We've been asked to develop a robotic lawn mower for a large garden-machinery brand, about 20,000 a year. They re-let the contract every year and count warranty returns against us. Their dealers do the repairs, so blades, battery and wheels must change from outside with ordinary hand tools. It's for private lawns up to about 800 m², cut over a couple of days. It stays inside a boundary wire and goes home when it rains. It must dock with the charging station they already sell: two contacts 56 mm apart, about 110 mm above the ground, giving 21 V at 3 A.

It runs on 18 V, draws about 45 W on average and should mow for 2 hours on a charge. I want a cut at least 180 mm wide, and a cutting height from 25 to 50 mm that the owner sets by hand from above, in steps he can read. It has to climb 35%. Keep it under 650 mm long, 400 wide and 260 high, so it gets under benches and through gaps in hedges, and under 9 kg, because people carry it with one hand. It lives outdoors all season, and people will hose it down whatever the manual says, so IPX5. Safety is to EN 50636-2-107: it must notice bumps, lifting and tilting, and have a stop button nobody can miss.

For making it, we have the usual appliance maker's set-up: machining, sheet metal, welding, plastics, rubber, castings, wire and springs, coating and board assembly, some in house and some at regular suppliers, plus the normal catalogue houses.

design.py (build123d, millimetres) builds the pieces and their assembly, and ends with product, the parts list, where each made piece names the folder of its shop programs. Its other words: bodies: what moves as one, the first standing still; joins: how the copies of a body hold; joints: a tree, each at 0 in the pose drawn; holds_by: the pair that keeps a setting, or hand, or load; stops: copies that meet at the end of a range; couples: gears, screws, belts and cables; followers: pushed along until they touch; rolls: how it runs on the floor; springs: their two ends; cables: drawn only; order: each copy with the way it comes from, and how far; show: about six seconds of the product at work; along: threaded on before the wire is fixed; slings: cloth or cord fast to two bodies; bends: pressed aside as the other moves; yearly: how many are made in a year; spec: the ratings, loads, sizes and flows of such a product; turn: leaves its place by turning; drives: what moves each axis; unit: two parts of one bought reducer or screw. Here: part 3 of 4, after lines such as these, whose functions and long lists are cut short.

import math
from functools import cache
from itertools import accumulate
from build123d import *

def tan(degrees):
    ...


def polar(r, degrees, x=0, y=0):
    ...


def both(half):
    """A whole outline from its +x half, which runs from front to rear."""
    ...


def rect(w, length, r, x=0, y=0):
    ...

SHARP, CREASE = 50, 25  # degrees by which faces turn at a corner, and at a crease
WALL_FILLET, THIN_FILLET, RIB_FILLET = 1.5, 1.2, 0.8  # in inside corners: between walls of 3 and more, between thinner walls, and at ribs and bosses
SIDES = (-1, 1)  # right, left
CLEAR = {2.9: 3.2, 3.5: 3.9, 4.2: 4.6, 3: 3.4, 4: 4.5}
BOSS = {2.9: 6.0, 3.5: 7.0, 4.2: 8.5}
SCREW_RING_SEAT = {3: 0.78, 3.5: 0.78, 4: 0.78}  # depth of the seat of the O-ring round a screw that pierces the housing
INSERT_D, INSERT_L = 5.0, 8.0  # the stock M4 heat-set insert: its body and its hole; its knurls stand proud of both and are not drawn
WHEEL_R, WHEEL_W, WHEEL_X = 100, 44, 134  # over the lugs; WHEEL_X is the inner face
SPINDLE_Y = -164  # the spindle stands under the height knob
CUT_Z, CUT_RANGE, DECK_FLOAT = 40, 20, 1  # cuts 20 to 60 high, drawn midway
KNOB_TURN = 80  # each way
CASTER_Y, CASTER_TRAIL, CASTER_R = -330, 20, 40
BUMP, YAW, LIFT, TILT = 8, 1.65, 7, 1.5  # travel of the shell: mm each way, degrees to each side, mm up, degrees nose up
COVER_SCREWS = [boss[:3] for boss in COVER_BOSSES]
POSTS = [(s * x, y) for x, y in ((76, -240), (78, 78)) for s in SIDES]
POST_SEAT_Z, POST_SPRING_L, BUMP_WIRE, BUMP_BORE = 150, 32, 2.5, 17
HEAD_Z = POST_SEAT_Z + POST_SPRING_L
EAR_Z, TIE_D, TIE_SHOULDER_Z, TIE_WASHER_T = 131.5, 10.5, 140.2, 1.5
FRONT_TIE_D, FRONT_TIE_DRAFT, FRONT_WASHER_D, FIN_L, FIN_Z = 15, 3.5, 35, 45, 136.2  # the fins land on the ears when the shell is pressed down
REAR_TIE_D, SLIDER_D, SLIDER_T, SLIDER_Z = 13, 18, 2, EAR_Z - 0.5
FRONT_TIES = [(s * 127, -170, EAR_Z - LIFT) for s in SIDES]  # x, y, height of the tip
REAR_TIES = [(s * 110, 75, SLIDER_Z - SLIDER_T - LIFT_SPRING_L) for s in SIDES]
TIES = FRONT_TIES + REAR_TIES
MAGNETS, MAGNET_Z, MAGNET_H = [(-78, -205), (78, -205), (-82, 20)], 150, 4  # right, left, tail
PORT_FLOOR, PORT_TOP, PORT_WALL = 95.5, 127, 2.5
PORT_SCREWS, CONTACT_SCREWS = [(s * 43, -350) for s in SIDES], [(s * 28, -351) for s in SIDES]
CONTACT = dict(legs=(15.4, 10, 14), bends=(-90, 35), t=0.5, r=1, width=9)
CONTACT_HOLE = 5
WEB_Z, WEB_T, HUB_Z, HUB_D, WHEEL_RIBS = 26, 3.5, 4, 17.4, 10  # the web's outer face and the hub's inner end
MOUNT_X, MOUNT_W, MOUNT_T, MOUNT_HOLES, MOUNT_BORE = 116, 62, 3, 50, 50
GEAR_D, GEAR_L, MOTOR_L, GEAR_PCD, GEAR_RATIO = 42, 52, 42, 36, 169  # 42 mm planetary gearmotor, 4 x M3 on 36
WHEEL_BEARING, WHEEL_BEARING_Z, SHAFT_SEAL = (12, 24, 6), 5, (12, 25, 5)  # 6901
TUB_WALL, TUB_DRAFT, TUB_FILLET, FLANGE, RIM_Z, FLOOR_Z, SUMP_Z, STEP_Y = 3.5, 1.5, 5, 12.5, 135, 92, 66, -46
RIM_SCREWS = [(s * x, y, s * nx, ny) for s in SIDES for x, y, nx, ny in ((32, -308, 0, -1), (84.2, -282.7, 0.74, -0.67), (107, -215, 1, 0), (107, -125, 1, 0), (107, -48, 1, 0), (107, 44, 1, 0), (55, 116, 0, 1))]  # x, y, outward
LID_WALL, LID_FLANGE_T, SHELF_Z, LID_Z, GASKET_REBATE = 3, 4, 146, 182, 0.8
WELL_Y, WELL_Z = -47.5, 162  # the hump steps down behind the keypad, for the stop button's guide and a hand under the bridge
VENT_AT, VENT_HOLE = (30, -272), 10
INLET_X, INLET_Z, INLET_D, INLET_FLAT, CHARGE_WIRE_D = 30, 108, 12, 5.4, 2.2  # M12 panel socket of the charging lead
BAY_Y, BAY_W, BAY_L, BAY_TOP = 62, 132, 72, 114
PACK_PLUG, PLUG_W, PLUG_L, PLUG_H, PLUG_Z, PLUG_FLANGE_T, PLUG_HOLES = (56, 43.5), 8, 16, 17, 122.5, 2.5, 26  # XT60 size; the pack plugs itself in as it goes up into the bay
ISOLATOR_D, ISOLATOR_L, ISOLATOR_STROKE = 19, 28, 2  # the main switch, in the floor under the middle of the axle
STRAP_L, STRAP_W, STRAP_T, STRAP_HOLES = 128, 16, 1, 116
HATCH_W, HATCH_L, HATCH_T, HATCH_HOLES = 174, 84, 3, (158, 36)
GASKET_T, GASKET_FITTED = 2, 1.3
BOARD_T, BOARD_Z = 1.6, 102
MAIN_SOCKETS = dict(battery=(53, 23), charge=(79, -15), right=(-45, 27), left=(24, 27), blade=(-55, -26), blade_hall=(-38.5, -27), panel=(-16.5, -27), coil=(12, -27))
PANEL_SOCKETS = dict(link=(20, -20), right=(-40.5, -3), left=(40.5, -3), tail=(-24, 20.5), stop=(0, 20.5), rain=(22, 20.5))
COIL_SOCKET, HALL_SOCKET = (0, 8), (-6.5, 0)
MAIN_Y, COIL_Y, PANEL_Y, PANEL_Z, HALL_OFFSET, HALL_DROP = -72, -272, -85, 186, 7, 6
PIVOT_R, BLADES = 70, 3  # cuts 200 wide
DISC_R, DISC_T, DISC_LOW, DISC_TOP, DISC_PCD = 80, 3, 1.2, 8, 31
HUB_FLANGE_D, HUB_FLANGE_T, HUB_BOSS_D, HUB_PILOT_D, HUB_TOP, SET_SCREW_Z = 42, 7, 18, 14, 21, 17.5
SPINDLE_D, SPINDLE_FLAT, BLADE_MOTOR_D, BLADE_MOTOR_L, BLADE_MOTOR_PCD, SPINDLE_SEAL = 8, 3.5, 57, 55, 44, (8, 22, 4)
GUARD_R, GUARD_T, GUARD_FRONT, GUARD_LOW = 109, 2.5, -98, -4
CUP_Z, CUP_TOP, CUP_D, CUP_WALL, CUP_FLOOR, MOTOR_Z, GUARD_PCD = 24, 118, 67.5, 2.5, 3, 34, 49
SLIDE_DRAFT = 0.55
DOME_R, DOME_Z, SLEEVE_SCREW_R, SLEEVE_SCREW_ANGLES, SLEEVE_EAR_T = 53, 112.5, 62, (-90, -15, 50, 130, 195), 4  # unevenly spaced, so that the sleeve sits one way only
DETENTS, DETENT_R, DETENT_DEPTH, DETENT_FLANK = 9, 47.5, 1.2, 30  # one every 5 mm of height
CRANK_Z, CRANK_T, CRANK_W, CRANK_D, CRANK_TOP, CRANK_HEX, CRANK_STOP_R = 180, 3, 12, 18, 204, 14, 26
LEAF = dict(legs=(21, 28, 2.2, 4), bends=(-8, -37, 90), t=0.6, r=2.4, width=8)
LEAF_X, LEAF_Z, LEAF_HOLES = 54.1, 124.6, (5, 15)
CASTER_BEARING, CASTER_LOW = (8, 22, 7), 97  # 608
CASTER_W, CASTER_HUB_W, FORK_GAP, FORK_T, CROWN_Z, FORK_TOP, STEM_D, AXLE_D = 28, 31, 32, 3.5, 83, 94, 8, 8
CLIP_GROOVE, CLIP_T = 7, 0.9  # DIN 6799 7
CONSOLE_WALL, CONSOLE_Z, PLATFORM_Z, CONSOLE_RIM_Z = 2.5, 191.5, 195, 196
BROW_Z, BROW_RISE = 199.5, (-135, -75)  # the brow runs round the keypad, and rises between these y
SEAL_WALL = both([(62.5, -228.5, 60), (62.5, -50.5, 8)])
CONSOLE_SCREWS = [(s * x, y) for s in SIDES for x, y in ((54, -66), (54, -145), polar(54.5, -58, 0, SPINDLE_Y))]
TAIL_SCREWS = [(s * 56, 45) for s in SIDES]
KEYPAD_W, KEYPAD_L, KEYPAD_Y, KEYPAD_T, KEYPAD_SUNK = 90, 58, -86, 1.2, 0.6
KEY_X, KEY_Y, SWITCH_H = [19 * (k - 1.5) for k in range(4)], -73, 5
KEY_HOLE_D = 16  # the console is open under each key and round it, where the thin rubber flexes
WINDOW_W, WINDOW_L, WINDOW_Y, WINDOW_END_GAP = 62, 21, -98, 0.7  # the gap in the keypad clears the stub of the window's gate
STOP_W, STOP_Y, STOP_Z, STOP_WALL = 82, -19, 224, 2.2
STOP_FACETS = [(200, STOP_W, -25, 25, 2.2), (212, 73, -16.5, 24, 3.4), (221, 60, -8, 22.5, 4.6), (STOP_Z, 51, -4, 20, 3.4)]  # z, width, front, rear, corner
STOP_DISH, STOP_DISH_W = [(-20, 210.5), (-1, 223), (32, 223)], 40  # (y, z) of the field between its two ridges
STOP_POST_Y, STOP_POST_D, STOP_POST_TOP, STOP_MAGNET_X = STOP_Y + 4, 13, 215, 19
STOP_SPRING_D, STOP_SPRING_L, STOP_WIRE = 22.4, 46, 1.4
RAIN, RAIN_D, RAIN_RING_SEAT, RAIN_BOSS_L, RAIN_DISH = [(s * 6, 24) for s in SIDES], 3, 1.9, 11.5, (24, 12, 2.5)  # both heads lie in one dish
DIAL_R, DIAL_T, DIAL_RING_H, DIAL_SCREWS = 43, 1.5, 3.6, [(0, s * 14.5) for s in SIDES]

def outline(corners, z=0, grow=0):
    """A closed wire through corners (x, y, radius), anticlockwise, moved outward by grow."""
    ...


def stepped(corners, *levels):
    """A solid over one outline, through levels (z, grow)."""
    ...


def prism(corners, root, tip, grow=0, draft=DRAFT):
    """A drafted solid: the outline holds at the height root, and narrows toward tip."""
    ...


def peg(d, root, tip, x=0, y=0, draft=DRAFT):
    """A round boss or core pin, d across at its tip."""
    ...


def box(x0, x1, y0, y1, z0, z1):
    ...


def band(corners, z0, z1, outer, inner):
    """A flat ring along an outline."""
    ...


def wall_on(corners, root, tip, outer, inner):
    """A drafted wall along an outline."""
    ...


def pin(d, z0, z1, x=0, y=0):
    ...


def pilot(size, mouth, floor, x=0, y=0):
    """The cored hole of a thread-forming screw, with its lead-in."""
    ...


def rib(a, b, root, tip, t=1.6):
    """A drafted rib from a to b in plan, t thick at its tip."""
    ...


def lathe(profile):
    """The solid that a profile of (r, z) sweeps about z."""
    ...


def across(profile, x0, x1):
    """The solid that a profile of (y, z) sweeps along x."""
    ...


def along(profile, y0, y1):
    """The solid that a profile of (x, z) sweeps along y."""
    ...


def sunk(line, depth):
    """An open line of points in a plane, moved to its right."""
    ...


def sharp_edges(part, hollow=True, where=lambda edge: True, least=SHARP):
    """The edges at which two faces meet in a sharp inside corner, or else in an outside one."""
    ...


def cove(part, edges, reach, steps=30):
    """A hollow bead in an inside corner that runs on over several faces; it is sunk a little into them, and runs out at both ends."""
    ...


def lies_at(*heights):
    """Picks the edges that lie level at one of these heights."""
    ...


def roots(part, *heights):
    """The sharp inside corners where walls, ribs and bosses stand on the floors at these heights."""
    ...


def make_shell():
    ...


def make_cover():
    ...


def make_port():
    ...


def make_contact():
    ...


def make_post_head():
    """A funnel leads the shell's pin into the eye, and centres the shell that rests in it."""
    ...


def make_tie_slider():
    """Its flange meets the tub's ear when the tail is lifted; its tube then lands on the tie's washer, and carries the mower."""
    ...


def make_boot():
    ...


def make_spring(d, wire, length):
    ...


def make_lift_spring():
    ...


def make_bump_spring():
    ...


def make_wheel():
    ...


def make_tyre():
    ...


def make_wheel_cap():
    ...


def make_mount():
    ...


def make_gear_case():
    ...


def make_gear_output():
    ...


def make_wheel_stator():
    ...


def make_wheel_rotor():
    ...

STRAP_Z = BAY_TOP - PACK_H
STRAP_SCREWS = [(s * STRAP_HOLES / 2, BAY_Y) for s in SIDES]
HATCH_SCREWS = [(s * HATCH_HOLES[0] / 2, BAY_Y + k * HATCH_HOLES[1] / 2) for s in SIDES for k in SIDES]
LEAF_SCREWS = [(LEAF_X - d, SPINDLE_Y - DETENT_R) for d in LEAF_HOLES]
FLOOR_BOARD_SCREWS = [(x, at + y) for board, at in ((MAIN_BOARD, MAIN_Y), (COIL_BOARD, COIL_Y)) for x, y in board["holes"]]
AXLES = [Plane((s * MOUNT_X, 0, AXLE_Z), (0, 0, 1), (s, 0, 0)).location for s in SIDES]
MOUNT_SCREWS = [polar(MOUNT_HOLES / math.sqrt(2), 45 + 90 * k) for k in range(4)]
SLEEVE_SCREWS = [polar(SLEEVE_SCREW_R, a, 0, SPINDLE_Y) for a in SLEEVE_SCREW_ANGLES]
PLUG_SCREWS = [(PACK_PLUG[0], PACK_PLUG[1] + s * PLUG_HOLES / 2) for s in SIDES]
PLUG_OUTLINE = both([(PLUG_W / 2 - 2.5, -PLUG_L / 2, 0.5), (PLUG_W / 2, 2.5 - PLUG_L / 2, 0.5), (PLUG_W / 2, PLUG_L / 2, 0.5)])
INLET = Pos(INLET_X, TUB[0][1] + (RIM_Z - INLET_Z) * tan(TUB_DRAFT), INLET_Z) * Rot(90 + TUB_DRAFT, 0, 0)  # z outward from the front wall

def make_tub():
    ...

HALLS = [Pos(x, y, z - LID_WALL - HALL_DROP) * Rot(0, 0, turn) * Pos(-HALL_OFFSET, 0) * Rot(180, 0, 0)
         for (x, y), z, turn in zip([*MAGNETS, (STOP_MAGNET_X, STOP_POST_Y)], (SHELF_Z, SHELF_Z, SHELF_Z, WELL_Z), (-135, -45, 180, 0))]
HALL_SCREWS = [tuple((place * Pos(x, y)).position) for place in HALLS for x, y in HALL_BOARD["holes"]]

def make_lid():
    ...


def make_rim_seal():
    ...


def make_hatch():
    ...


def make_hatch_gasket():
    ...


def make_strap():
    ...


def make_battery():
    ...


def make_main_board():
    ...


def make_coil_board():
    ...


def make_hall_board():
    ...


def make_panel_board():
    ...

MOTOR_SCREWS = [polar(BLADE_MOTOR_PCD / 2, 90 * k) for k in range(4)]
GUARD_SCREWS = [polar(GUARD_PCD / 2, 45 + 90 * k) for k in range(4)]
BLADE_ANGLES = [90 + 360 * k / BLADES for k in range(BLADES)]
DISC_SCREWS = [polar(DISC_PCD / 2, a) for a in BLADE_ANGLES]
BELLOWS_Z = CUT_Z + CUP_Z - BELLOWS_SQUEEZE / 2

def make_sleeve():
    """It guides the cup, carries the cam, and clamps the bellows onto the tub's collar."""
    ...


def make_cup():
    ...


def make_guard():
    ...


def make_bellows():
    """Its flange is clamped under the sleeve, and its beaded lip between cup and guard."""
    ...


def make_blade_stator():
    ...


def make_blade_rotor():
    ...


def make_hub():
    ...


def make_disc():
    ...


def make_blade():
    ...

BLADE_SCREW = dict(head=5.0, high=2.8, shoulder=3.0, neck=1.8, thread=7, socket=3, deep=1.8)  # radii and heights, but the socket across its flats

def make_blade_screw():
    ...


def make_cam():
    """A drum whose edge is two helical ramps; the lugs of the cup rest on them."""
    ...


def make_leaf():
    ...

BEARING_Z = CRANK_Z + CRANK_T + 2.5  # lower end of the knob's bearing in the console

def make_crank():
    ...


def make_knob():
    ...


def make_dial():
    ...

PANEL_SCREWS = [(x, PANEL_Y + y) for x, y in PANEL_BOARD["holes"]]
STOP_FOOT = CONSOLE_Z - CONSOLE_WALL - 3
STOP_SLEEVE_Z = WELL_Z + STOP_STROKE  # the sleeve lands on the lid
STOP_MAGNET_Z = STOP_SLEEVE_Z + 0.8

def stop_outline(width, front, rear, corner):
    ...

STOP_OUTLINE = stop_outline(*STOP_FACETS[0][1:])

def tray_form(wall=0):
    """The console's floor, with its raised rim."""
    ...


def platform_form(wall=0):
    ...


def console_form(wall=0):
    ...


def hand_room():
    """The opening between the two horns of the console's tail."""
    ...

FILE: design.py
def make_console():
    w, seat, roof, knob = CONSOLE_WALL, CONSOLE_Z - CONSOLE_WALL, PLATFORM_Z - CONSOLE_WALL, (0, SPINDLE_Y)
    stop = [(x, y + STOP_Y, r) for x, y, r in STOP_OUTLINE]
    stop_angle = KNOB_TURN + math.degrees(math.asin((CRANK_W / 2 + 2) / CRANK_STOP_R))
    stops = [polar(CRANK_STOP_R, s * stop_angle - 90, *knob) for s in SIDES]
    dial_screws = [(x, SPINDLE_Y + y) for x, y in DIAL_SCREWS]
    with BuildPart() as console:
        add(console_form())
        add(prism(stop, CONSOLE_Z - 1, BROW_Z - 1, 3.6, 5))
        fillet(sharp_edges(console.part, True, lies_at(CONSOLE_Z), CREASE), THIN_FILLET)
        add(tray_form(w), mode=Mode.SUBTRACT)
        inside = console_form(w / 2).fuse(prism(SEAL_WALL, seat - 1, CRANK_Z, 0.5))
        seal_wall = wall_on(SEAL_WALL, BROW_Z, LID_Z - GASKET_REBATE + GASKET_FITTED, 0, -2.4)
        add(seal_wall & inside)
        fillet(roots(console.part, seat).filter_by(lambda e: seal_wall.distance_to(e @ 0.5) < 0.1), RIB_FILLET)
        add(platform_form(w).cut(seal_wall), mode=Mode.SUBTRACT)
        add(cove(console.part, sharp_edges(console.part, True, lies_at(roof), CREASE), WALL_FILLET))
        add(prism(stop, seat, BROW_Z - 2, 2.8))
        bosses = [peg(BOSS[3.5], BROW_Z, LID_Z, x, y) for x, y in CONSOLE_SCREWS] + [peg(BOSS[2.9], roof + 1, PANEL_Z, x, y) for x, y in PANEL_SCREWS + dial_screws]
        bosses += [peg(CRANK_D + 6.5, roof + 1, BEARING_Z, *knob), *(peg(4, roof + 1, CRANK_Z + 0.5, x, y, 0.6).fuse(rib((x, y), (x, y + 20), roof + 1, CRANK_Z + 0.5, 2.2)) for x, y in stops)]
        add(bosses[0].fuse(*bosses[1:]) & inside)
        fillet(roots(console.part, roof), RIB_FILLET)
        add([pilot(3.5, LID_Z, LID_Z + 7.6, x, y) for x, y in CONSOLE_SCREWS] + [pilot(2.9, PANEL_Z, PANEL_Z + 7, x, y) for x, y in PANEL_SCREWS], mode=Mode.SUBTRACT)
        add([pilot(2.9, PLATFORM_Z, PLATFORM_Z - 7.1, x, y) for x, y in dial_screws], mode=Mode.SUBTRACT)
        # bearing of the knob, with the seat of its O-ring
        r = CRANK_D / 2
        add(Pos(*knob) * lathe([(0, BEARING_Z), (r + 0.7, BEARING_Z), (r + 0.25, BEARING_Z + 0.5), (r + 0.15, roof), (r + 1.5, roof), (r + 1.5, PLATFORM_Z), (0, PLATFORM_Z)]), mode=Mode.SUBTRACT)
        # keypad, window, stop button, room for a hand
        add(prism(rect(KEYPAD_W + 0.6, KEYPAD_L + 0.6, 10.3, 0, KEYPAD_Y), PLATFORM_Z + 0.1, PLATFORM_Z - KEYPAD_SUNK), mode=Mode.SUBTRACT)
        add([pin(KEY_HOLE_D, roof - 1, PLATFORM_Z, x, KEY_Y) for x in KEY_X] + [prism(rect(WINDOW_W - 5, WINDOW_L - 5, 2, 0, WINDOW_Y), PLATFORM_Z, roof - 1)], mode=Mode.SUBTRACT)
        add([prism(stop, seat - 1, BROW_Z + 1, 0.8), hand_room()], mode=Mode.SUBTRACT)
        add([pin(CLEAR[3.5], seat - 1, CONSOLE_Z + 1, x, y) for x, y in TAIL_SCREWS], mode=Mode.SUBTRACT)
    return console.part


def make_console_gasket():
    with BuildPart() as gasket:
        add(band(SEAL_WALL, 0, GASKET_T, 1.2, -3.8))
    return gasket.part


KEYPAD_Z = PLATFORM_Z - KEYPAD_SUNK


def make_keypad():
    with BuildPart() as keypad:
        add(prism(rect(KEYPAD_W, KEYPAD_L, 10, 0, KEYPAD_Y), 0, KEYPAD_T, draft=5))
        add(prism(rect(WINDOW_W + 2 * WINDOW_END_GAP, WINDOW_L + 0.6, 3.3, 0, WINDOW_Y), KEYPAD_T + 0.5, -0.5), mode=Mode.SUBTRACT)
        add([prism(rect(13, 11, 2.5, x, KEY_Y), KEYPAD_T, KEYPAD_T + 0.6, draft=30) for x in KEY_X])
        add([peg(3.5, 0, PANEL_Z + SWITCH_H + 0.35 - KEYPAD_Z, x, KEY_Y, 3) for x in KEY_X])
    return keypad.part


def make_window():
    with BuildPart() as window:
        add(prism(rect(WINDOW_W, WINDOW_L, 3), 0, KEYPAD_T + 0.3, draft=3))
        add(wall_on(rect(WINDOW_W - 5, WINDOW_L - 5, 2), 0.5, -1.6, -0.15, -1.3))
    return window.part


def stop_form(wall=0):
    """Facets rise to two ridges, with a sunk field between them."""
    rows = [outline(STOP_OUTLINE, STOP_FOOT - wall, 0.25 - wall)]
    rows += [outline(stop_outline(*sizes), z - wall * down, -wall * inward) for (z, *sizes), down, inward in zip(STOP_FACETS, (0.3, 0.5, 0.7, 1), (1, 0.95, 0.75, 0.4))]
    field = sunk(STOP_DISH, wall)
    dish = across([*field, (field[-1][0], STOP_Z + 5), (field[0][0], STOP_Z + 5)], -STOP_W, STOP_W) & along(both([(STOP_DISH_W / 2 - 3 + wall, STOP_Z - 18), (STOP_DISH_W / 2 + 2 + wall, STOP_Z + 5)]), -30, 40)
    return Solid.make_loft(rows, ruled=True).cut(dish)


def make_stop_cap():
    """A sleeve as long as the cap is deep runs on the lid's post, so that it slides wherever it is hit."""
    post, magnet, seat = (0, STOP_POST_Y - STOP_Y), (STOP_MAGNET_X, STOP_POST_Y - STOP_Y), WELL_Z + STOP_SPRING_L
    bore = STOP_POST_D + 0.45 - 2 * (STOP_Z - STOP_POST_TOP) * tan(SLIDE_DRAFT)
    with BuildPart() as cap:
        add([stop_form(), prism(STOP_OUTLINE, STOP_FOOT, CONSOLE_Z - CONSOLE_WALL, 2.6)])
        add(stop_form(STOP_WALL), mode=Mode.SUBTRACT)
        tubes = [peg(STOP_POST_D + 4.6, STOP_Z, STOP_SLEEVE_Z, *post, SLIDE_DRAFT), peg(11, STOP_Z, STOP_MAGNET_Z, *magnet, SLIDE_DRAFT)]
        ribs = [rib(polar(8, a, *post), polar(STOP_SPRING_D / 2 + 0.3, a, *post), STOP_Z, seat, 1.4) for a in range(45, 360, 90)]  # the spring's seat
        hollow = lambda wall: stop_form(wall).fuse(box(-30, 30, -20, 20, WELL_Z, STOP_FOOT))
        add([solid & hollow(STOP_WALL / 2) for solid in tubes + ribs])
        add([solid & hollow(STOP_WALL) for solid in (peg(bore, WELL_Z, STOP_Z, *post, SLIDE_DRAFT), peg(6.2, WELL_Z, STOP_Z, *magnet, SLIDE_DRAFT))], mode=Mode.SUBTRACT)
        add(pin(8.2, WELL_Z, STOP_MAGNET_Z + 4, *magnet), mode=Mode.SUBTRACT)
    return cap.part


def make_stop_spring():
    return make_spring(STOP_SPRING_D, STOP_WIRE, STOP_SPRING_L)


ELECTRODE = [(0, -16), (RAIN_D / 2 - 0.3, -16), (RAIN_D / 2 + 0.03, -15.4), (RAIN_D / 2 + 0.03, 0), (3.2, 0), (3.2, 0.9), (2.7, 1.4), (0, 1.4)]


def make_electrode():
    with BuildPart() as electrode:
        with BuildSketch(Plane.XZ):
            Polygon(*ELECTRODE, align=None)
        revolve()
    return electrode.part


# ================================================================ caster
def make_fork():
    inner, crown = FORK_GAP / 2, CROWN_Z + FORK_T
    with BuildPart() as fork:
        with BuildSketch(Plane.YZ) as side:
            Polygon((-14, crown), (-13.9, CROWN_Z - 3), (CASTER_TRAIL - 7, CASTER_R - 10), (CASTER_TRAIL + 10, CASTER_R - 10), (CASTER_TRAIL + 11, crown), align=None)
            fillet(side.vertices().group_by(Axis.Y)[0], 9)
        extrude(amount=25, both=True)
        add(along([(-inner - FORK_T + 0.1, 29), (inner + FORK_T - 0.1, 29), (inner + FORK_T + 0.5, crown), (-inner - FORK_T - 0.5, crown)], -20, 40), mode=Mode.INTERSECT)
        add(along(both([(inner + 0.1, 29), (inner - 0.4, CROWN_Z - 1.5), (inner - 1.9, CROWN_Z)]), -20, 40), mode=Mode.SUBTRACT)
        add([peg(STEM_D + 7, crown - 1, FORK_TOP), *(rib(polar(5, a), polar(reach, a), crown - 1, crown + 3, 2) for a, reach in ((0, 18), (180, 18), (60, 30), (120, 30)))])
        add(lathe([(0, CROWN_Z), (STEM_D / 2, CROWN_Z), (STEM_D / 2, FORK_TOP - 0.5), (STEM_D / 2 + 0.5, FORK_TOP), (0, FORK_TOP)]), mode=Mode.SUBTRACT)
        add(Solid.make_cylinder(AXLE_D / 2 + 0.03, 60, Plane((-30, CASTER_TRAIL, CASTER_R), z_dir=(1, 0, 0))), mode=Mode.SUBTRACT)
    return fork.part


def make_caster_wheel():
    w, hub, bore = CASTER_W / 2, CASTER_HUB_W / 2, AXLE_D / 2 + 0.15
    half = [(CASTER_R - 2, w), (CASTER_R - 4, w), (CASTER_R - 4.3, 1.5), (7.4, 1.5), (7, hub), (bore + 0.6, hub), (bore + 0.15, hub - 0.5)]
    with BuildPart() as wheel:
        with BuildSketch(Plane.XZ):
            with BuildLine():
                ThreePointArc((CASTER_R - 2, -w), (CASTER_R, 0), (CASTER_R - 2, w))
                Polyline(*half, (bore, 0), *((r, -z) for r, z in half[::-1]))
            make_face()
        revolve()
        with PolarLocations(0, 6):
            add([rib((6, 0), (CASTER_R - 3.2, 0), 0, s * 8) for s in SIDES])
    return wheel.part


def stem_outline():
    r, groove, c = STEM_D / 2 + 0.003, RIM_Z + 0.05, 0.5
    return [(r - c, CROWN_Z), (r + 0.04, CROWN_Z + c), (r + 0.04, FORK_TOP), (6, FORK_TOP), (6, CASTER_LOW), (r, CASTER_LOW), (r, groove), (CLIP_GROOVE / 2, groove),
            (CLIP_GROOVE / 2, groove + 1.1), (r, groove + 1.1), (r, groove + 3), (r - c, groove + 3 + c)]


def make_stem():
    shape = stem_outline()
    with BuildPart() as stem:
        with BuildSketch(Plane.XZ):
            Polygon((0, shape[0][1]), *shape, (0, shape[-1][1]), align=None)
        revolve()
    return stem.part


AXLE_GRIP = FORK_GAP + 2 * FORK_T + 0.3
AXLE = [(0, -2.5), (5.9, -2.5), (6.5, -1.9), (6.5, 0), (AXLE_D / 2, 0), (AXLE_D / 2, AXLE_GRIP + 3), (AXLE_D / 2 - 0.5, AXLE_GRIP + 3.5), (0, AXLE_GRIP + 3.5)]


def make_axle():
    with BuildPart() as axle:
        with BuildSketch(Plane.XZ):
            Polygon(*AXLE, align=None)
        revolve()
        add(ring(CLIP_GROOVE, AXLE_D + 1, CLIP_T + 0.05).translate((0, 0, AXLE_GRIP)), mode=Mode.SUBTRACT)
    return axle.part


# ================================================================ standard parts
def ring(bore, d, h):
    return lathe([(bore / 2, 0), (d / 2, 0), (d / 2, h), (bore / 2, h)])


def make_ring(bore, d, h):
    with BuildPart() as part:
        add(ring(bore, d, h))
    return part.part


def make_insert():
    with BuildPart() as insert:
        add(lathe([(2, -INSERT_L), (INSERT_D / 2, -INSERT_L), (INSERT_D / 2, 0), (2, 0)]))
    return insert.part


def make_screw(d, length, head_d, head_h, point):
    """A pan head screw with a cross recess; a thread-forming one is pointed."""
    tip = [(0.1 * d, -length), (d / 2, 0.8 * d - length)] if point else [(0.39 * d, -length), (d / 2, 0.12 * d - length)]
    with BuildPart() as screw:
        add(lathe([(0, -length), *tip, (d / 2, 0), (head_d / 2, 0), (head_d / 2, 0.55 * head_h), (0.33 * head_d, head_h), (0, head_h)]))
        with Locations((0, 0, head_h)), PolarLocations(0, 2, 0, 180):
            Box(0.55 * head_d, 0.12 * head_d, head_h, mode=Mode.SUBTRACT)
    return screw.part


def make_tapping(d, length):
    return make_screw(d, length, round(1.9 * d, 1), round(0.83 * d, 1), True)


def make_pan_head(d, length):
    return make_screw(d, length, *{3: (5.6, 2.4), 4: (8, 3.1)}[d], False)

def make_flange_screw():
    """ISO 7380-2 M4x10."""
    with BuildPart() as screw:
        add(lathe([(0, -10), (1.55, -10), (2, -9.5), (2, 0), (4.7, 0), (4.7, 0.8), (3.5, 0.8), (1.9, 2.2), (0, 2.2)]))
        with BuildSketch(Plane.XY.offset(2.2)):
            RegularPolygon(1.25, 6, major_radius=False)
        extrude(amount=-1.5, mode=Mode.SUBTRACT)
    return screw.part


def make_set_screw():
    with BuildPart() as screw:
        add(lathe([(0, -5), (1.55, -5), (2, -4.5), (2, 0), (0, 0)]))
        with BuildSketch():
            RegularPolygon(1, 6, major_radius=False)
        extrude(amount=-2, mode=Mode.SUBTRACT)
    return screw.part


def make_lock_nut():
    with BuildPart() as nut:
        with BuildSketch():
            RegularPolygon(6.5, 6, major_radius=False)
        extrude(amount=6.8)
        add(peg(10.4, 6.8, 9.2, draft=20))
        Hole(4, 12)
    return nut.part


def make_e_clip():
    with BuildPart() as clip:
        add(ring(CLIP_GROOVE, 14, CLIP_T))
        add(stepped([(1.9, -2.9, 0), (8, -5, 0), (8, 5, 0), (1.9, 2.9, 0)], (-1, 0), (2, 0)), mode=Mode.SUBTRACT)
    return clip.part


def make_o_ring(bore, cord):
    with BuildPart() as o_ring:
        Torus((bore + cord) / 2, cord / 2)
    return o_ring.part


def make_lip_seal(bore, d, h):
    with BuildPart() as seal:
        add(lathe([(bore / 2, 0.8), (bore / 2 + 1.5, 0.8), (bore / 2 + 1.5, h - 1.2), (d / 2 - 1.5, h - 1.2), (d / 2 - 1.5, 0), (d / 2, 0), (d / 2, h), (bore / 2 + 0.5, h)]))
    return seal.part


def make_bearing(bore, d, h):
    """Inner and outer ring."""
    split = bore + 0.32 * (d - bore)
    return make_ring(bore, split, h), make_ring(split + 0.1, d, h)


def make_vent():
    """It is pushed into a hole of the lid; its membrane closes the top."""
    r = VENT_HOLE / 2
    with BuildPart() as vent:
        add(lathe([(2, -LID_WALL - 2.5), (r - 0.5, -LID_WALL - 2.5), (r + 0.6, -LID_WALL), (r + 0.2, -LID_WALL), (r + 0.2, 0), (r + 2.5, 0), (r + 2, 2.5), (0, 2.5), (0, 2.2), (2, 2.2)]))
    return vent.part


def make_pack_plug():
    with BuildPart() as plug:
        add(prism(rect(PLUG_W, PLUG_HOLES + 7, 3), 0, PLUG_FLANGE_T, draft=0))
        add([stepped(PLUG_OUTLINE, (-PLUG_H, -0.3), (0.5 - PLUG_H, 0), (0, 0)), prism(rect(PLUG_W - 1, PLUG_L - 1, 2), PLUG_FLANGE_T, PLUG_FLANGE_T + 3)])
        add([pin(CLEAR[2.9], 0, PLUG_FLANGE_T, 0, s * PLUG_HOLES / 2) for s in SIDES], mode=Mode.SUBTRACT)
    return plug.part


def make_inlet():
    r = INLET_D / 2
    with BuildPart() as inlet:
        add(lathe([(0, -11), (r, -11), (r, 0), (r + 2.5, 0), (r + 2.5, 3), (r, 3), (r, 13), (r - 1.8, 13), (r - 1.8, 5), (0, 5)]))
        add(box(INLET_FLAT, 9, -9, 9, -12, 0), mode=Mode.SUBTRACT)
    return inlet.part


def make_charge_plug():
    """Angled, with its coupling nut; the lead leaves toward +x."""
    r = INLET_D / 2
    with BuildPart() as plug:
        add(lathe([(r, 4), (r + 1.5, 4), (r + 1.5, 16), (r + 0.7, 16), (r + 0.7, 29), (r - 0.3, 30), (0, 30), (0, 13), (r, 13)]))
        add(Solid.make_cone(5.5, 4, 26, Plane((0, 0, 23), z_dir=(1, 0, 0))))
    return plug.part


def make_ring_terminal():
    with BuildPart() as terminal:
        add([ring(CLEAR[2.9], 6, 0.8), box(-1.5, 1.5, 2, 6, 0, 0.8)])
        add(Solid.make_cylinder(1.7, 7, Plane((0, 5, 1.6), z_dir=(0, 1, 0))))
    return terminal.part


def make_isolator():
    r, top = ISOLATOR_D / 2, ISOLATOR_L
    with BuildPart() as body:
        add(lathe([(7.1, -2), (r + 0.5, -2), (r + 1.5, -1), (r + 1.5, 0), (r, 0), (r, 15), (r - 1, 15), (r - 1, top), (0, top), (0, 2 + ISOLATOR_STROKE), (8, 2 + ISOLATOR_STROKE), (8, 0), (7.1, 0)]))
        add([box(s * 3.6, s * 4.4, -2.4, 2.4, top, top + 7) for s in SIDES])
    return body.part


def make_isolator_button():
    with BuildPart() as button:
        add(lathe([(0, -2.3), (7, -2.3), (7, 0), (7.9, 0), (7.9, 2), (0, 2)]))
    return button.part


def make_panel_nut(d):
    with BuildPart() as nut:
        with BuildSketch():
            RegularPolygon(d / 2 + 1.5, 6, major_radius=False)
            Circle(d / 2, mode=Mode.SUBTRACT)
        extrude(amount=3)
    return nut.part


def make_magnet():
    with BuildPart() as magnet:
        Cylinder(4, 4, align=(Align.CENTER, Align.CENTER, Align.MIN))
    return magnet.part


# ================================================================ assembly
def upward(x, y, z):
    """The place of a screw that is driven from below."""
    return Pos(x, y, z) * Rot(180, 0, 0)


WHEELS = [axle * Pos(0, 0, WHEEL_X - MOUNT_X) for axle in AXLES]
KNOB = Pos(0, SPINDLE_Y)
DECK_AT = Pos(0, SPINDLE_Y, CUT_Z)
PIVOTS = [DECK_AT * Rot(0, 0, a) * Pos(PIVOT_R, 0) for a in BLADE_ANGLES]
CASTER = Pos(0, CASTER_Y)
CASTER_AXLE = Plane((0, CASTER_Y + CASTER_TRAIL, CASTER_R), (0, 0, 1), (1, 0, 0)).location
CASTER_BEARINGS = [CASTER * Pos(0, 0, z) for z in (CASTER_LOW, RIM_Z - CASTER_BEARING[2])]
HATCH_Z = SUMP_Z - GASKET_FITTED
TERMINAL_Z = PORT_TOP + CONTACT["t"]

if __name__ == "__main__":
    screw_29x8, screw_29x13, screw_35x10, screw_42x13 = make_tapping(2.9, 8), make_tapping(2.9, 13), make_tapping(3.5, 10), make_tapping(4.2, 13)
    screw_m3x8, screw_m4x10, screw_m4x12 = make_pan_head(3, 8), make_pan_head(4, 10), make_pan_head(4, 12)
    insert, clip = make_insert(), make_e_clip()
    gearhead_ring, motor_ring, electrode_ring = make_o_ring(3, 1), make_o_ring(4, 1), make_o_ring(RAIN_D, 1.5)
    wheel_inner, wheel_outer = make_bearing(*WHEEL_BEARING)
    caster_inner, caster_outer = make_bearing(*CASTER_BEARING)
    wheel, tyre, wheel_cap, mount = make_wheel(), make_tyre(), make_wheel_cap(), make_mount()
    gear_case, gear_output, wheel_stator, wheel_rotor = make_gear_case(), make_gear_output(), make_wheel_stator(), make_wheel_rotor()
    shaft_seal, mount_ring, washer, nut = make_lip_seal(*SHAFT_SEAL), make_o_ring(MOUNT_BORE, 2), make_ring(8.4, 16, 1.6), make_lock_nut()
    lift_spring, bump_spring, boot, post_head, slider = make_lift_spring(), make_bump_spring(), make_boot(), make_post_head(), make_tie_slider()
    contact, electrode, hall_board, blade, blade_screw = make_contact(), make_electrode(), make_hall_board(), make_blade(), make_blade_screw()
    ring_magnet, tie_washer, wide_washer = make_ring(3.2, 12, MAGNET_H), make_ring(4.3, 16, TIE_WASHER_T), make_ring(5.3, FRONT_WASHER_D, TIE_WASHER_T)
    flange_screw, terminal = make_flange_screw(), make_ring_terminal()
    assembly = Compound(children=[
        Location() * make_tub(),  # Tub-1
        Location() * make_rim_seal(),  # Rim seal-1
        Location() * make_lid(),  # Lid-1
        *[Pos(x, y, RIM_Z + LID_FLANGE_T) * screw_42x13 for x, y, *_ in RIM_SCREWS],  # Rim screw
        INLET * make_inlet(),  # Charge socket-1
        INLET * Pos(0, 0, -TUB_WALL - 3) * make_panel_nut(INLET_D),  # Charge socket nut-1
        INLET * make_charge_plug(),  # Charge plug-1
        Pos(*VENT_AT, SHELF_Z) * make_vent(),  # Vent-1
        *[axle * mount for axle in AXLES],  # Motor mount
        *[axle * Pos(0, 0, -1.4) * mount_ring for axle in AXLES],  # Mount O-ring
        *[axle * Pos(x, y, MOUNT_T) * screw_42x13 for axle in AXLES for x, y in MOUNT_SCREWS],  # Mount screw
        *[axle * gear_case for axle in AXLES],  # Gearhead
        *[axle * gear_output for axle in AXLES],  # Gearhead shaft
        *[axle * wheel_stator for axle in AXLES],  # Wheel motor
        *[axle * wheel_rotor for axle in AXLES],  # Wheel motor rotor
        *[axle * Pos(*polar(GEAR_PCD / 2, 90 * k), MOUNT_T) * screw_m3x8 for axle in AXLES for k in range(4)],  # Gearhead screw
        *[axle * Pos(*polar(GEAR_PCD / 2, 90 * k), SCREW_RING_SEAT[3] / 2) * gearhead_ring for axle in AXLES for k in range(4)],  # Gearhead O-ring
        *[axle * Pos(0, 0, WHEEL_BEARING_Z) * wheel_outer for axle in AXLES],  # Wheel bearing outer
        *[axle * Pos(0, 0, WHEEL_BEARING_Z) * wheel_inner for axle in AXLES],  # Wheel bearing inner
        *[axle * Pos(0, 0, WHEEL_BEARING_Z + WHEEL_BEARING[2]) * shaft_seal for axle in AXLES],  # Shaft seal
        *[place * wheel for place in WHEELS],  # Wheel
        *[place * tyre for place in WHEELS],  # Tyre
        *[place * wheel_cap for place in WHEELS],  # Wheel cap
        *[place * Pos(0, 0, WEB_Z) * washer for place in WHEELS],  # Wheel washer
        *[place * Pos(0, 0, WEB_Z + 1.6) * nut for place in WHEELS],  # Wheel nut
        Pos(0, BAY_Y, STRAP_Z) * make_battery(),  # Battery-1
        Pos(*PACK_PLUG, PLUG_Z) * make_pack_plug(),  # Battery plug-1
        *[Pos(x, y, PLUG_Z + PLUG_FLANGE_T) * screw_29x8 for x, y in PLUG_SCREWS],  # Plug screw
        Pos(0, BAY_Y, STRAP_Z - STRAP_T) * make_strap(),  # Battery strap-1
        *[upward(x, y, STRAP_Z - STRAP_T) * screw_35x10 for x, y in STRAP_SCREWS],  # Strap screw
        Pos(0, BAY_Y, HATCH_Z - (GASKET_T - GASKET_FITTED) / 2) * make_hatch_gasket(),  # Hatch gasket-1
        Pos(0, BAY_Y, HATCH_Z) * make_hatch(),  # Hatch-1
        *[upward(x, y, SUMP_Z) * insert for x, y in HATCH_SCREWS],  # Hatch insert
        *[upward(x, y, HATCH_Z - HATCH_T) * screw_m4x12 for x, y in HATCH_SCREWS],  # Hatch screw
        Pos(0, 0, SUMP_Z) * make_isolator(),  # Main switch-1
        Pos(0, 0, SUMP_Z + ISOLATOR_STROKE) * make_isolator_button(),  # Main switch button-1
        Pos(0, 0, SUMP_Z + TUB_WALL) * make_panel_nut(ISOLATOR_D),  # Main switch nut-1
        Pos(0, MAIN_Y, BOARD_Z) * make_main_board(),  # Main board-1
        Pos(0, COIL_Y, BOARD_Z) * make_coil_board(),  # Coil board-1
        *[Pos(x, y, BOARD_Z + BOARD_T) * screw_29x8 for x, y in FLOOR_BOARD_SCREWS],  # Board screw
        *[place * hall_board for place in HALLS],  # Hall board
        *[upward(x, y, z - BOARD_T) * screw_29x8 for x, y, z in HALL_SCREWS],  # Hall screw
        *[Pos(x, y, WELL_Z) * electrode for x, y in RAIN],  # Rain electrode
        *[Pos(x, y, WELL_Z - RAIN_RING_SEAT / 2) * electrode_ring for x, y in RAIN],  # Electrode O-ring
        KNOB * make_cam(),  # Height cam-1
        KNOB * make_crank(),  # Height crank-1
        KNOB * make_knob(),  # Knob-1
        KNOB * upward(0, 0, CRANK_TOP - 2.5) * screw_35x10,  # Knob screw-1
        KNOB * Pos(0, 0, CRANK_TOP - SCREW_RING_SEAT[3.5] / 2) * make_o_ring(3.5, 1),  # Knob screw O-ring-1
        KNOB * Pos(0, 0, PLATFORM_Z - CONSOLE_WALL / 2) * make_o_ring(CRANK_D - 0.5, 2),  # Knob O-ring-1
        KNOB * Pos(0, 0, PLATFORM_Z) * make_dial(),  # Dial-1
        *[KNOB * Pos(x, y, PLATFORM_Z + DIAL_T) * screw_29x8 for x, y in DIAL_SCREWS],  # Dial screw
        Pos(LEAF_X, SPINDLE_Y - DETENT_R, LEAF_Z) * Rot(0, 0, 180) * make_leaf(),  # Detent spring-1
        *[Pos(x, y, LEAF_Z + LEAF["t"]) * screw_29x8 for x, y in LEAF_SCREWS],  # Detent screw
        DECK_AT * make_cup(),  # Motor cup-1
        DECK_AT * make_guard(),  # Blade guard-1
        KNOB * Pos(0, 0, BELLOWS_Z) * make_bellows(),  # Bellows-1
        KNOB * make_sleeve(),  # Guide sleeve-1
        *[Pos(x, y, DOME_Z + SLEEVE_EAR_T) * screw_35x10 for x, y in SLEEVE_SCREWS],  # Sleeve screw
        DECK_AT * Pos(0, 0, MOTOR_Z) * make_blade_stator(),  # Blade motor-1
        DECK_AT * Pos(0, 0, MOTOR_Z) * make_blade_rotor(),  # Blade motor rotor-1
        *[DECK_AT * upward(x, y, CUP_Z - GUARD_T) * screw_35x10 for x, y in GUARD_SCREWS],  # Guard screw
        *[DECK_AT * upward(x, y, MOTOR_Z - CUP_FLOOR) * flange_screw for x, y in MOTOR_SCREWS],  # Motor screw
        *[DECK_AT * Pos(x, y, MOTOR_Z - CUP_FLOOR + SCREW_RING_SEAT[4] / 2) * motor_ring for x, y in MOTOR_SCREWS],  # Motor O-ring
        DECK_AT * upward(0, 0, CUP_Z - GUARD_T + SPINDLE_SEAL[2]) * make_lip_seal(*SPINDLE_SEAL),  # Spindle seal-1
        DECK_AT * make_hub(),  # Disc hub-1
        DECK_AT * Pos(0, -SPINDLE_FLAT - 5, SET_SCREW_Z) * Rot(90, 0, 0) * make_set_screw(),  # Set screw-1
        DECK_AT * make_disc(),  # Blade disc-1
        *[DECK_AT * upward(x, y, DISC_TOP - DISC_T) * screw_m4x10 for x, y in DISC_SCREWS],  # Disc screw
        *[pivot * upward(0, 0, DISC_LOW) * insert for pivot in PIVOTS],  # Disc insert
        *[pivot * blade for pivot in PIVOTS],  # Blade
        *[pivot * blade_screw for pivot in PIVOTS],  # Blade screw
        *[place * caster_outer for place in CASTER_BEARINGS],  # Caster bearing outer
        *[place * caster_inner for place in CASTER_BEARINGS],  # Caster bearing inner
        CASTER * make_stem(),  # Caster stem-1
        CASTER * Pos(0, 0, RIM_Z + 0.1) * clip,  # Stem clip-1
        CASTER * make_fork(),  # Caster fork-1
        CASTER_AXLE * make_caster_wheel(),  # Caster wheel-1
        CASTER_AXLE * Pos(0, 0, -AXLE_GRIP / 2) * make_axle(),  # Caster axle-1
        CASTER_AXLE * Pos(0, 0, AXLE_GRIP / 2 + 0.02) * Rot(0, 0, 180) * clip,  # Axle clip-1
        Location() * make_console(),  # Console-1
        Pos(0, 0, LID_Z - GASKET_REBATE - (GASKET_T - GASKET_FITTED) / 2) * make_console_gasket(),  # Console gasket-1
        *[upward(x, y, LID_Z - LID_WALL) * screw_35x10 for x, y in CONSOLE_SCREWS],  # Console screw
        *[Pos(x, y, CONSOLE_Z) * screw_35x10 for x, y in TAIL_SCREWS],  # Tail screw
        Pos(0, PANEL_Y, PANEL_Z - BOARD_T) * make_panel_board(),  # Panel board-1
        *[upward(x, y, PANEL_Z - BOARD_T) * screw_29x8 for x, y in PANEL_SCREWS],  # Panel screw
        Pos(0, 0, KEYPAD_Z) * make_keypad(),  # Keypad-1
        Pos(0, WINDOW_Y, KEYPAD_Z) * make_window(),  # Lamp window-1
        Pos(0, STOP_Y) * make_stop_cap(),  # Stop button-1
        Pos(0, STOP_POST_Y, WELL_Z) * make_stop_spring(),  # Stop spring-1
        Pos(STOP_MAGNET_X, STOP_POST_Y, STOP_MAGNET_Z) * make_magnet(),  # Stop magnet-1
        *[Pos(x, y, POST_SEAT_Z) * bump_spring for x, y in POSTS],  # Bump spring
        *[Pos(x, y, SHELF_Z) * boot for x, y in POSTS],  # Post boot
        *[Pos(x, y, HEAD_Z) * post_head for x, y in POSTS],  # Post head
        Location() * make_shell(),  # Shell-1
        Location() * make_cover(),  # Top cover-1
        *[upward(x, y, z - 2.5) * screw_35x10 for x, y, z in COVER_SCREWS],  # Cover screw
        Location() * make_port(),  # Charging port-1
        *[upward(x, y, PORT_TOP - PORT_WALL) * screw_35x10 for x, y in PORT_SCREWS],  # Port screw
        *[Pos(x, y + CONTACT_HOLE, PORT_TOP) * Rot(0, 0, -90) * contact for x, y in CONTACT_SCREWS],  # Charging contact
        *[Pos(x, y, TERMINAL_Z) * terminal for x, y in CONTACT_SCREWS],  # Ring terminal
        *[Pos(x, y, TERMINAL_Z + 0.8) * screw_29x8 for x, y in CONTACT_SCREWS],  # Contact screw
        *[Pos(x, y, MAGNET_Z) * ring_magnet for x, y in MAGNETS],  # Shell magnet
        *[upward(x, y, MAGNET_Z) * screw_29x13 for x, y in MAGNETS],  # Magnet screw
        *[Pos(x, y, SLIDER_Z) * slider for x, y, _ in REAR_TIES],  # Tie slider
        *[Pos(*tip) * lift_spring for tip in REAR_TIES],  # Lift spring
        *[Pos(x, y, z - TIE_WASHER_T) * wide_washer for x, y, z in FRONT_TIES],  # Wide tie washer
        *[Pos(x, y, z - TIE_WASHER_T) * tie_washer for x, y, z in REAR_TIES],  # Tie washer
        *[upward(x, y, z - TIE_WASHER_T) * screw_42x13 for x, y, z in TIES],  # Tie screw
    ])


# ================================================================ product
UP, DOWN, FORWARD = [0, 0, 1], [0, 0, -1], [0, -1, 0]
GREY, DARK, BLACK = "#4b4e4f plastic", "#3a3c3e plastic", "#222324 plastic"
GEARMOTOR = "BLDC planetary gearbox motor 42 mm, 169:1, 18 V 20 W, Hall sensors"
BLADE_MOTOR = "BLDC motor 57 mm, 18 V 60 W 2850 rpm, Hall sensors, winding thermistor, two sealed ball bearings"
ISOLATOR = "latching push-button switch M19x1, 20 A 24 V DC, IP67, with a seal under its head"
SEALED_608 = "ball bearing 608-2RS, 8 x 22 x 7"


def copies(name, count, first=1):
    return [f"{name}-{k}" for k in range(first, first + count)]


def made(folder, material, finish, **more):
    return {"folder": folder, "material": material, "finish": finish, **more}


def stainless(name):
    return {"bought": name, "material": "stainless steel 304", "finish": "stainless steel"}


def unit(name, material, finish, grams, **more):
    return {"bought": name, "material": material, "finish": finish, "grams": grams, **more}


def thread(male, d, pitch, start, end):
    return {"male": male, "d": d, "pitch": pitch, "from": list(start), "to": list(end)}


def put(names, way=None, travel=30, **more):
    names = [names] if isinstance(names, str) else names
    return {"put": names, **({"from": way, "travel": travel} if way else {}), **more}


def group(name, steps, way, travel):
    return [{"group": name, "steps": steps}, put("@" + name, way, travel)]


def drive_steps(k, s):
    out, back = [s, 0, 0], [-s, 0, 0]
    steps = [put(f"Motor mount-{k}"), put(copies("Gearhead O-ring", 4, 4 * k - 3), back, 12),
             put([f"{name}-{k}" for name in ("Gearhead", "Gearhead shaft", "Wheel motor", "Wheel motor rotor")], back, 70),
             put(copies("Gearhead screw", 4, 4 * k - 3), out, 20), put([f"Wheel bearing outer-{k}", f"Wheel bearing inner-{k}"], out, 55), put(f"Shaft seal-{k}", out, 50), put(f"Mount O-ring-{k}", back, 105)]
    return [*group(f"drive {k}", steps, out, 120), put(copies("Mount screw", 4, 4 * k - 3), out, 25)]


def wheel_steps(k, s):
    out = [s, 0, 0]
    return [*group(f"wheel {k}", [put(f"Wheel-{k}"), put(f"Tyre-{k}", in_place="poured")], out, 60), put(f"Wheel washer-{k}", out), put(f"Wheel nut-{k}", out), put(f"Wheel cap-{k}", out)]


def cable(d, *points, finish="black rubber"):
    """Points are on the chassis, unless a body is named before them."""
    return {"d": d, "finish": finish, "through": [[p[0], list(p[1:])] if isinstance(p[0], str) else ["chassis", list(p)] for p in points]}


def socket_at(name, rise=0):
    x, y = MAIN_SOCKETS[name]
    return x, MAIN_Y + y, BOARD_Z + BOARD_T + rise


def into(name, aside=0, top=0):
    """The last points of a cable that plugs into the main board."""
    return [(x + aside, y, z) for x, y, z in (socket_at(name, 16 + top), socket_at(name, top))]


def up_to(name, aside=0):
    """The last points of a cable that plugs into the underside of the panel board."""
    x, y = PANEL_SOCKETS[name]
    return [(x + aside, PANEL_Y + y, PANEL_Z - BOARD_T - drop) for drop in (15, 0)]


def from_pack(aside):
    """The first points of a cable from the battery's plug."""
    return [(PACK_PLUG[0], PACK_PLUG[1] + aside, PLUG_Z + PLUG_FLANGE_T + rise) for rise in (3, 11)]


def from_hall(k):
    return [tuple((HALLS[k] * Pos(*HALL_SOCKET, BOARD_T + drop)).position) for drop in (0, 10)]


def inlet_at(x, y, z):
    return tuple((INLET * Pos(x, y, z)).position)


MOTOR_END, SHAFT_END = MOUNT_X - GEAR_L - MOTOR_L, WHEEL_X - MOUNT_X + WEB_Z
MOTOR_TOP, ISOLATOR_TOP = CUT_Z + MOTOR_Z + BLADE_MOTOR_L, SUMP_Z + ISOLATOR_L + 7
SLIDER_TRAVEL = LIFT - (EAR_Z - SLIDER_Z)
NAMED_SIDES = ((1, "right"), (2, "left"))

product = {
    "name": "Robotic lawn mower",
    "yearly": 20000,
    "pieces": {
        "Shell": made("shell", "ASA", GREY),
        "Top cover": made("cover", "ASA", "#f4f4f2 plastic"),
        "Charging port": made("port", "PC-ABS", GREY),
        "Charging contact": made("contact", "phosphor bronze", "nickel", flexible=True),
        "Lift spring": made("lift_spring", "stainless steel 304", "stainless steel"),
        "Bump spring": made("bump_spring", "stainless steel 304", "stainless steel"),
        "Post boot": made("boot", "rubber EPDM", "black rubber"),
        "Post head": made("post_head", "acetal (POM)", BLACK),
        "Tie slider": made("slider", "acetal (POM)", BLACK),
        "Tub": made("tub", "PP-GF30", BLACK),
        "Lid": made("lid", "PC-ABS", BLACK),
        "Hatch": made("hatch", "PP-GF30", BLACK),
        "Hatch gasket": made("hatch_gasket", "foam", "black rubber"),
        "Battery strap": made("strap", "galvanised steel DX51D", "zinc steel"),
        "Motor mount": made("mount", "PA6-GF30", BLACK),
        "Wheel": made("wheel", "PP-GF30", DARK),
        "Tyre": made("tyre", "TPE", "#2c2d2e plastic"),
        "Wheel cap": made("wheel_cap", "PP", "#414344 plastic"),
        "Main board": made("main_board", "FR4", "green"),
        "Coil board": made("coil_board", "FR4", "green"),
        "Hall board": made("hall_board", "FR4", "green"),
        "Panel board": made("panel_board", "FR4", "green"),
        "Rain electrode": made("electrode", "stainless steel 304", "stainless steel"),
        "Height cam": made("cam", "acetal (POM)", "#e8e8e0 plastic"),
        "Height crank": made("crank", "PA6-GF30", BLACK),
        "Knob": made("knob", "ASA", "#dededc plastic"),
        "Dial": made("dial", "ASA", DARK),
        "Detent spring": made("leaf", "stainless spring steel 301", "stainless steel", flexible=True),
        "Guide sleeve": made("sleeve", "acetal (POM)", "#e8e8e0 plastic"),
        "Motor cup": made("cup", "PP-GF30", BLACK),
        "Blade guard": made("guard", "PP-GF30", BLACK),
        "Bellows": made("bellows", "rubber EPDM", "black rubber"),
        "Disc hub": made("hub", "aluminium 6061-T6", "aluminium"),
        "Blade disc": made("disc", "PA6-GF30", BLACK),
        "Blade": made("blade", "stainless steel 420", "stainless steel"),
        "Blade screw": made("blade_screw", "stainless steel 304", "stainless steel", threads=[thread(True, 4, 0.7, (0, 0, DISC_LOW + 0.9), (0, 0, DISC_LOW + BLADE_SCREW["thread"]))]),
        "Caster stem": made("stem", "stainless steel 304", "stainless steel"),
        "Caster fork": made("fork", "PA6-GF30", BLACK),
        "Caster wheel": made("caster_wheel", "PP", DARK),
        "Caster axle": made("axle", "stainless steel 304", "stainless steel"),
        "Console": made("console", "PC-ABS", DARK),
        "Console gasket": made("console_gasket", "foam", "black rubber"),
        "Keypad": made("keypad", "rubber EPDM", "#5a5c5e plastic"),
        "Lamp window": made("window", "PC", "#f0f2f2 plastic"),
        "Stop button": made("stop_cap", "ASA", "#ee4652 plastic"),
        "Stop spring": made("stop_spring", "stainless steel 304", "stainless steel"),
        "Gearhead": unit(GEARMOTOR, "steel", "blackened steel", 200, threads=[thread(False, 3, 0.5, (*polar(GEAR_PCD / 2, 90 * k), 0), (*polar(GEAR_PCD / 2, 90 * k), -7)) for k in range(4)]),
        "Gearhead shaft": unit(GEARMOTOR, "steel", "steel", 150, threads=[thread(True, 8, 1.25, (0, 0, SHAFT_END - 0.2), (0, 0, SHAFT_END + 12.5))]),
        "Wheel motor": unit(GEARMOTOR, "steel", "zinc steel", 170),
        "Wheel motor rotor": unit(GEARMOTOR, "steel", "steel", 55),
        "Blade motor": unit(BLADE_MOTOR, "steel", "blackened steel", 480, threads=[thread(False, 4, 0.7, (x, y, 0), (x, y, 8.5)) for x, y in MOTOR_SCREWS]),
        "Blade motor rotor": unit(BLADE_MOTOR, "steel", "steel", 170),
        "Battery": unit("Li-ion battery pack 5S2P 18650, 18 V 5 Ah, with protection board, thermistor and 15 A fuse", "ABS", "#1d3f8f plastic", 700),
        "Main switch": unit(ISOLATOR, "stainless steel 304", "stainless steel", 22, threads=[thread(True, ISOLATOR_D, 1, (0, 0, 0), (0, 0, 15))]),
        "Main switch button": unit(ISOLATOR, "stainless steel 304", "stainless steel", 4),
        "Main switch nut": unit("panel nut M19x1", "brass", "nickel", 3, threads=[thread(False, ISOLATOR_D, 1, (0, 0, 0), (0, 0, 3))]),
        "Wheel bearing outer": {"bought": "BEARING 6901"},
        "Wheel bearing inner": {"bought": "BEARING 6901"},
        "Caster bearing outer": unit(SEALED_608, "steel", "steel", 8),
        "Caster bearing inner": unit(SEALED_608, "steel", "steel", 4),
        "Shaft seal": unit("radial shaft seal 12 x 25 x 5, NBR", "rubber NBR", "black rubber", 3),
        "Spindle seal": unit("radial shaft seal 8 x 22 x 4, NBR", "rubber NBR", "black rubber", 2),
        "Mount O-ring": {"bought": "ORING 50x2"},
        "Knob O-ring": {"bought": "ORING 17.5x2"},
        "Knob screw O-ring": {"bought": "ORING 3.5x1"},
        "Gearhead O-ring": {"bought": "ORING 3x1"},
        "Electrode O-ring": {"bought": "ORING 3x1.5"},
        "Motor O-ring": {"bought": "ORING 4x1"},
        "Rim seal": unit("EPDM sealing cord 3 mm, 50 Shore A, joined to a ring", "rubber EPDM", "black rubber", 9),
        "Battery plug": unit("panel plug of XT60 size, two poles of 30 A and one signal pin", "PA6", "#e0b020 plastic", 6),
        "Charge socket": unit("panel socket M12x1, 2 poles 4 A, IP67, with a seal under its flange", "brass", "nickel", 12, threads=[thread(True, INLET_D, 1, (0, 0, 0), (0, 0, -11)), thread(True, INLET_D, 1, (0, 0, 3), (0, 0, 13))]),
        "Charge socket nut": unit("panel nut M12x1", "brass", "nickel", 2, threads=[thread(False, INLET_D, 1, (0, 0, 0), (0, 0, 3))]),
        "Charge plug": unit("angled cable plug M12x1, 2 poles 4 A, IP67, with coupling nut", "TPU", BLACK, 12, threads=[thread(False, INLET_D, 1, (0, 0, 4), (0, 0, 13))]),
        "Ring terminal": unit("sealed crimp ring terminal M3 for 1 mm2, tinned", "copper", "nickel", 0.6),
        "Vent": unit("push-in membrane vent for a 10 mm hole, TPE", "TPE", BLACK, 1),
        "Stop magnet": {"bought": "MAGNET 8x4"},  # south pole down: 6.5 mT at its sensors, 13 mT when pressed; the stop circuit trips at 9
        "Shell magnet": unit("NdFeB ring magnet 12 x 3.2 x 4, nickel plated", "steel", "nickel", 3),  # south pole down: 14 mT at its sensors, 9 mT when it has risen by 3, 6 mT by 7
        "Tie washer": unit("fender washer 4.3 x 16 x 1.5, A2", "stainless steel 304", "stainless steel", 2),
        "Wide tie washer": unit("fender washer 5.3 x 35 x 1.5, A2", "stainless steel 304", "stainless steel", 11),
        "Motor screw": unit("flanged button head screw ISO 7380-2 M4 x 10, A2", "stainless steel 304", "stainless steel", 1.6, threads=[thread(True, 4, 0.7, (0, 0, 0), (0, 0, -10))]),
        "Hatch insert": {"bought": "INSERT M4x8"},
        "Disc insert": {"bought": "INSERT M4x8"},
        "Wheel washer": stainless("ISO7089 M8"),
        "Wheel nut": stainless("ISO7040 M8"),
        # The set screw and the gearhead, motor, disc and blade screws go in with threadlocker, which is not drawn
        "Set screw": stainless("ISO4026 M4x5"),
        "Gearhead screw": stainless("ISO7045 M3x8"),
        "Disc screw": stainless("ISO7045 M4x10"),
        "Magnet screw": stainless("TAPPING 2.9x13"),
        **{name + " clip": stainless("DIN6799 7") for name in ("Stem", "Axle")},
        "Hatch screw": stainless("ISO7045 M4x12"),
        **{name + " screw": stainless("TAPPING 4.2x13") for name in ("Rim", "Mount", "Tie")},
        **{name + " screw": stainless("TAPPING 3.5x10") for name in ("Strap", "Knob", "Console", "Tail", "Cover", "Port", "Sleeve", "Guard")},
        **{name + " screw": stainless("TAPPING 2.9x8") for name in ("Board", "Hall", "Dial", "Detent", "Panel", "Contact", "Plug")},
    },
    "bodies": {
        "chassis": ["Tub-1"],
        **{f"{side} wheel": [f"{name}-{k}" for name in ("Wheel", "Tyre", "Wheel cap", "Wheel washer", "Wheel nut", "Gearhead shaft", "Wheel bearing inner")] for k, side in NAMED_SIDES},
        "right rotor": ["Wheel motor rotor-1"],
        "left rotor": ["Wheel motor rotor-2"],
        "knob": ["Knob-1", "Knob screw-1", "Knob screw O-ring-1", "Height crank-1", "Height cam-1"],
        "deck": ["Motor cup-1", "Blade guard-1", "Blade motor-1", "Spindle seal-1", *copies("Motor screw", 4), *copies("Motor O-ring", 4), *copies("Guard screw", 4)],
        "disc": ["Blade disc-1", "Disc hub-1", "Blade motor rotor-1", "Set screw-1", *copies("Disc screw", BLADES), *copies("Disc insert", BLADES), *copies("Blade screw", BLADES)],
        **{f"blade {k}": [f"Blade-{k}"] for k in (1, 2, 3)},
        "caster": ["Caster fork-1", "Caster stem-1", "Stem clip-1", "Caster axle-1", "Axle clip-1", *copies("Caster bearing inner", 2)],
        "caster wheel": ["Caster wheel-1"],
        "stop button": ["Stop button-1", "Stop magnet-1"],
        "main switch": ["Main switch button-1"],
        "post heads": copies("Post head", 4),
        "shell": ["Shell-1", "Top cover-1", "Charging port-1", *copies("Cover screw", len(COVER_SCREWS)), *copies("Tie screw", 4), *copies("Shell magnet", len(MAGNETS)), *copies("Magnet screw", len(MAGNETS)),
                  *(copy for name in ("Port screw", "Charging contact", "Ring terminal", "Contact screw", "Wide tie washer", "Tie washer") for copy in copies(name, 2))],
        **{f"{side} slider": [f"Tie slider-{k}"] for k, side in NAMED_SIDES},
    },
    "joins": [
        *([f"{a}-{k}", f"{b}-{k}", how] for k in (1, 2) for a, b, how in (("Tyre", "Wheel", "overmould"), ("Wheel cap", "Wheel", "snap"), ("Wheel bearing outer", "Motor mount", "press"),
                                                                          ("Shaft seal", "Motor mount", "press"), ("Wheel bearing inner", "Gearhead shaft", "glue"))),  # anaerobic retaining compound, steel on steel
        *([copy, "Tub-1", "press"] for copy in copies("Caster bearing outer", 2)),
        *([copy, "Tub-1", "press"] for copy in copies("Hatch insert", 4)),
        *([copy, "Blade disc-1", "press"] for copy in copies("Disc insert", BLADES)),
        *([copy, "Lid-1", "press"] for copy in copies("Rain electrode", 2)),
        ["Vent-1", "Lid-1", "snap"],
        *([f"Post boot-{k}", other, "press"] for k in range(1, 5) for other in ("Lid-1", f"Post head-{k}")),
        *([copy, "Lid-1", "press"] for copy in copies("Bump spring", 4)),  # their upper ends grip the heads in the same way
        ["Spindle seal-1", "Motor cup-1", "press"], *(["Caster stem-1", other, "press"] for other in ("Caster fork-1", *copies("Caster bearing inner", 2))),
        ["Keypad-1", "Console-1", "glue"], ["Lamp window-1", "Console-1", "glue"], ["Stop magnet-1", "Stop button-1", "glue"],
    ],
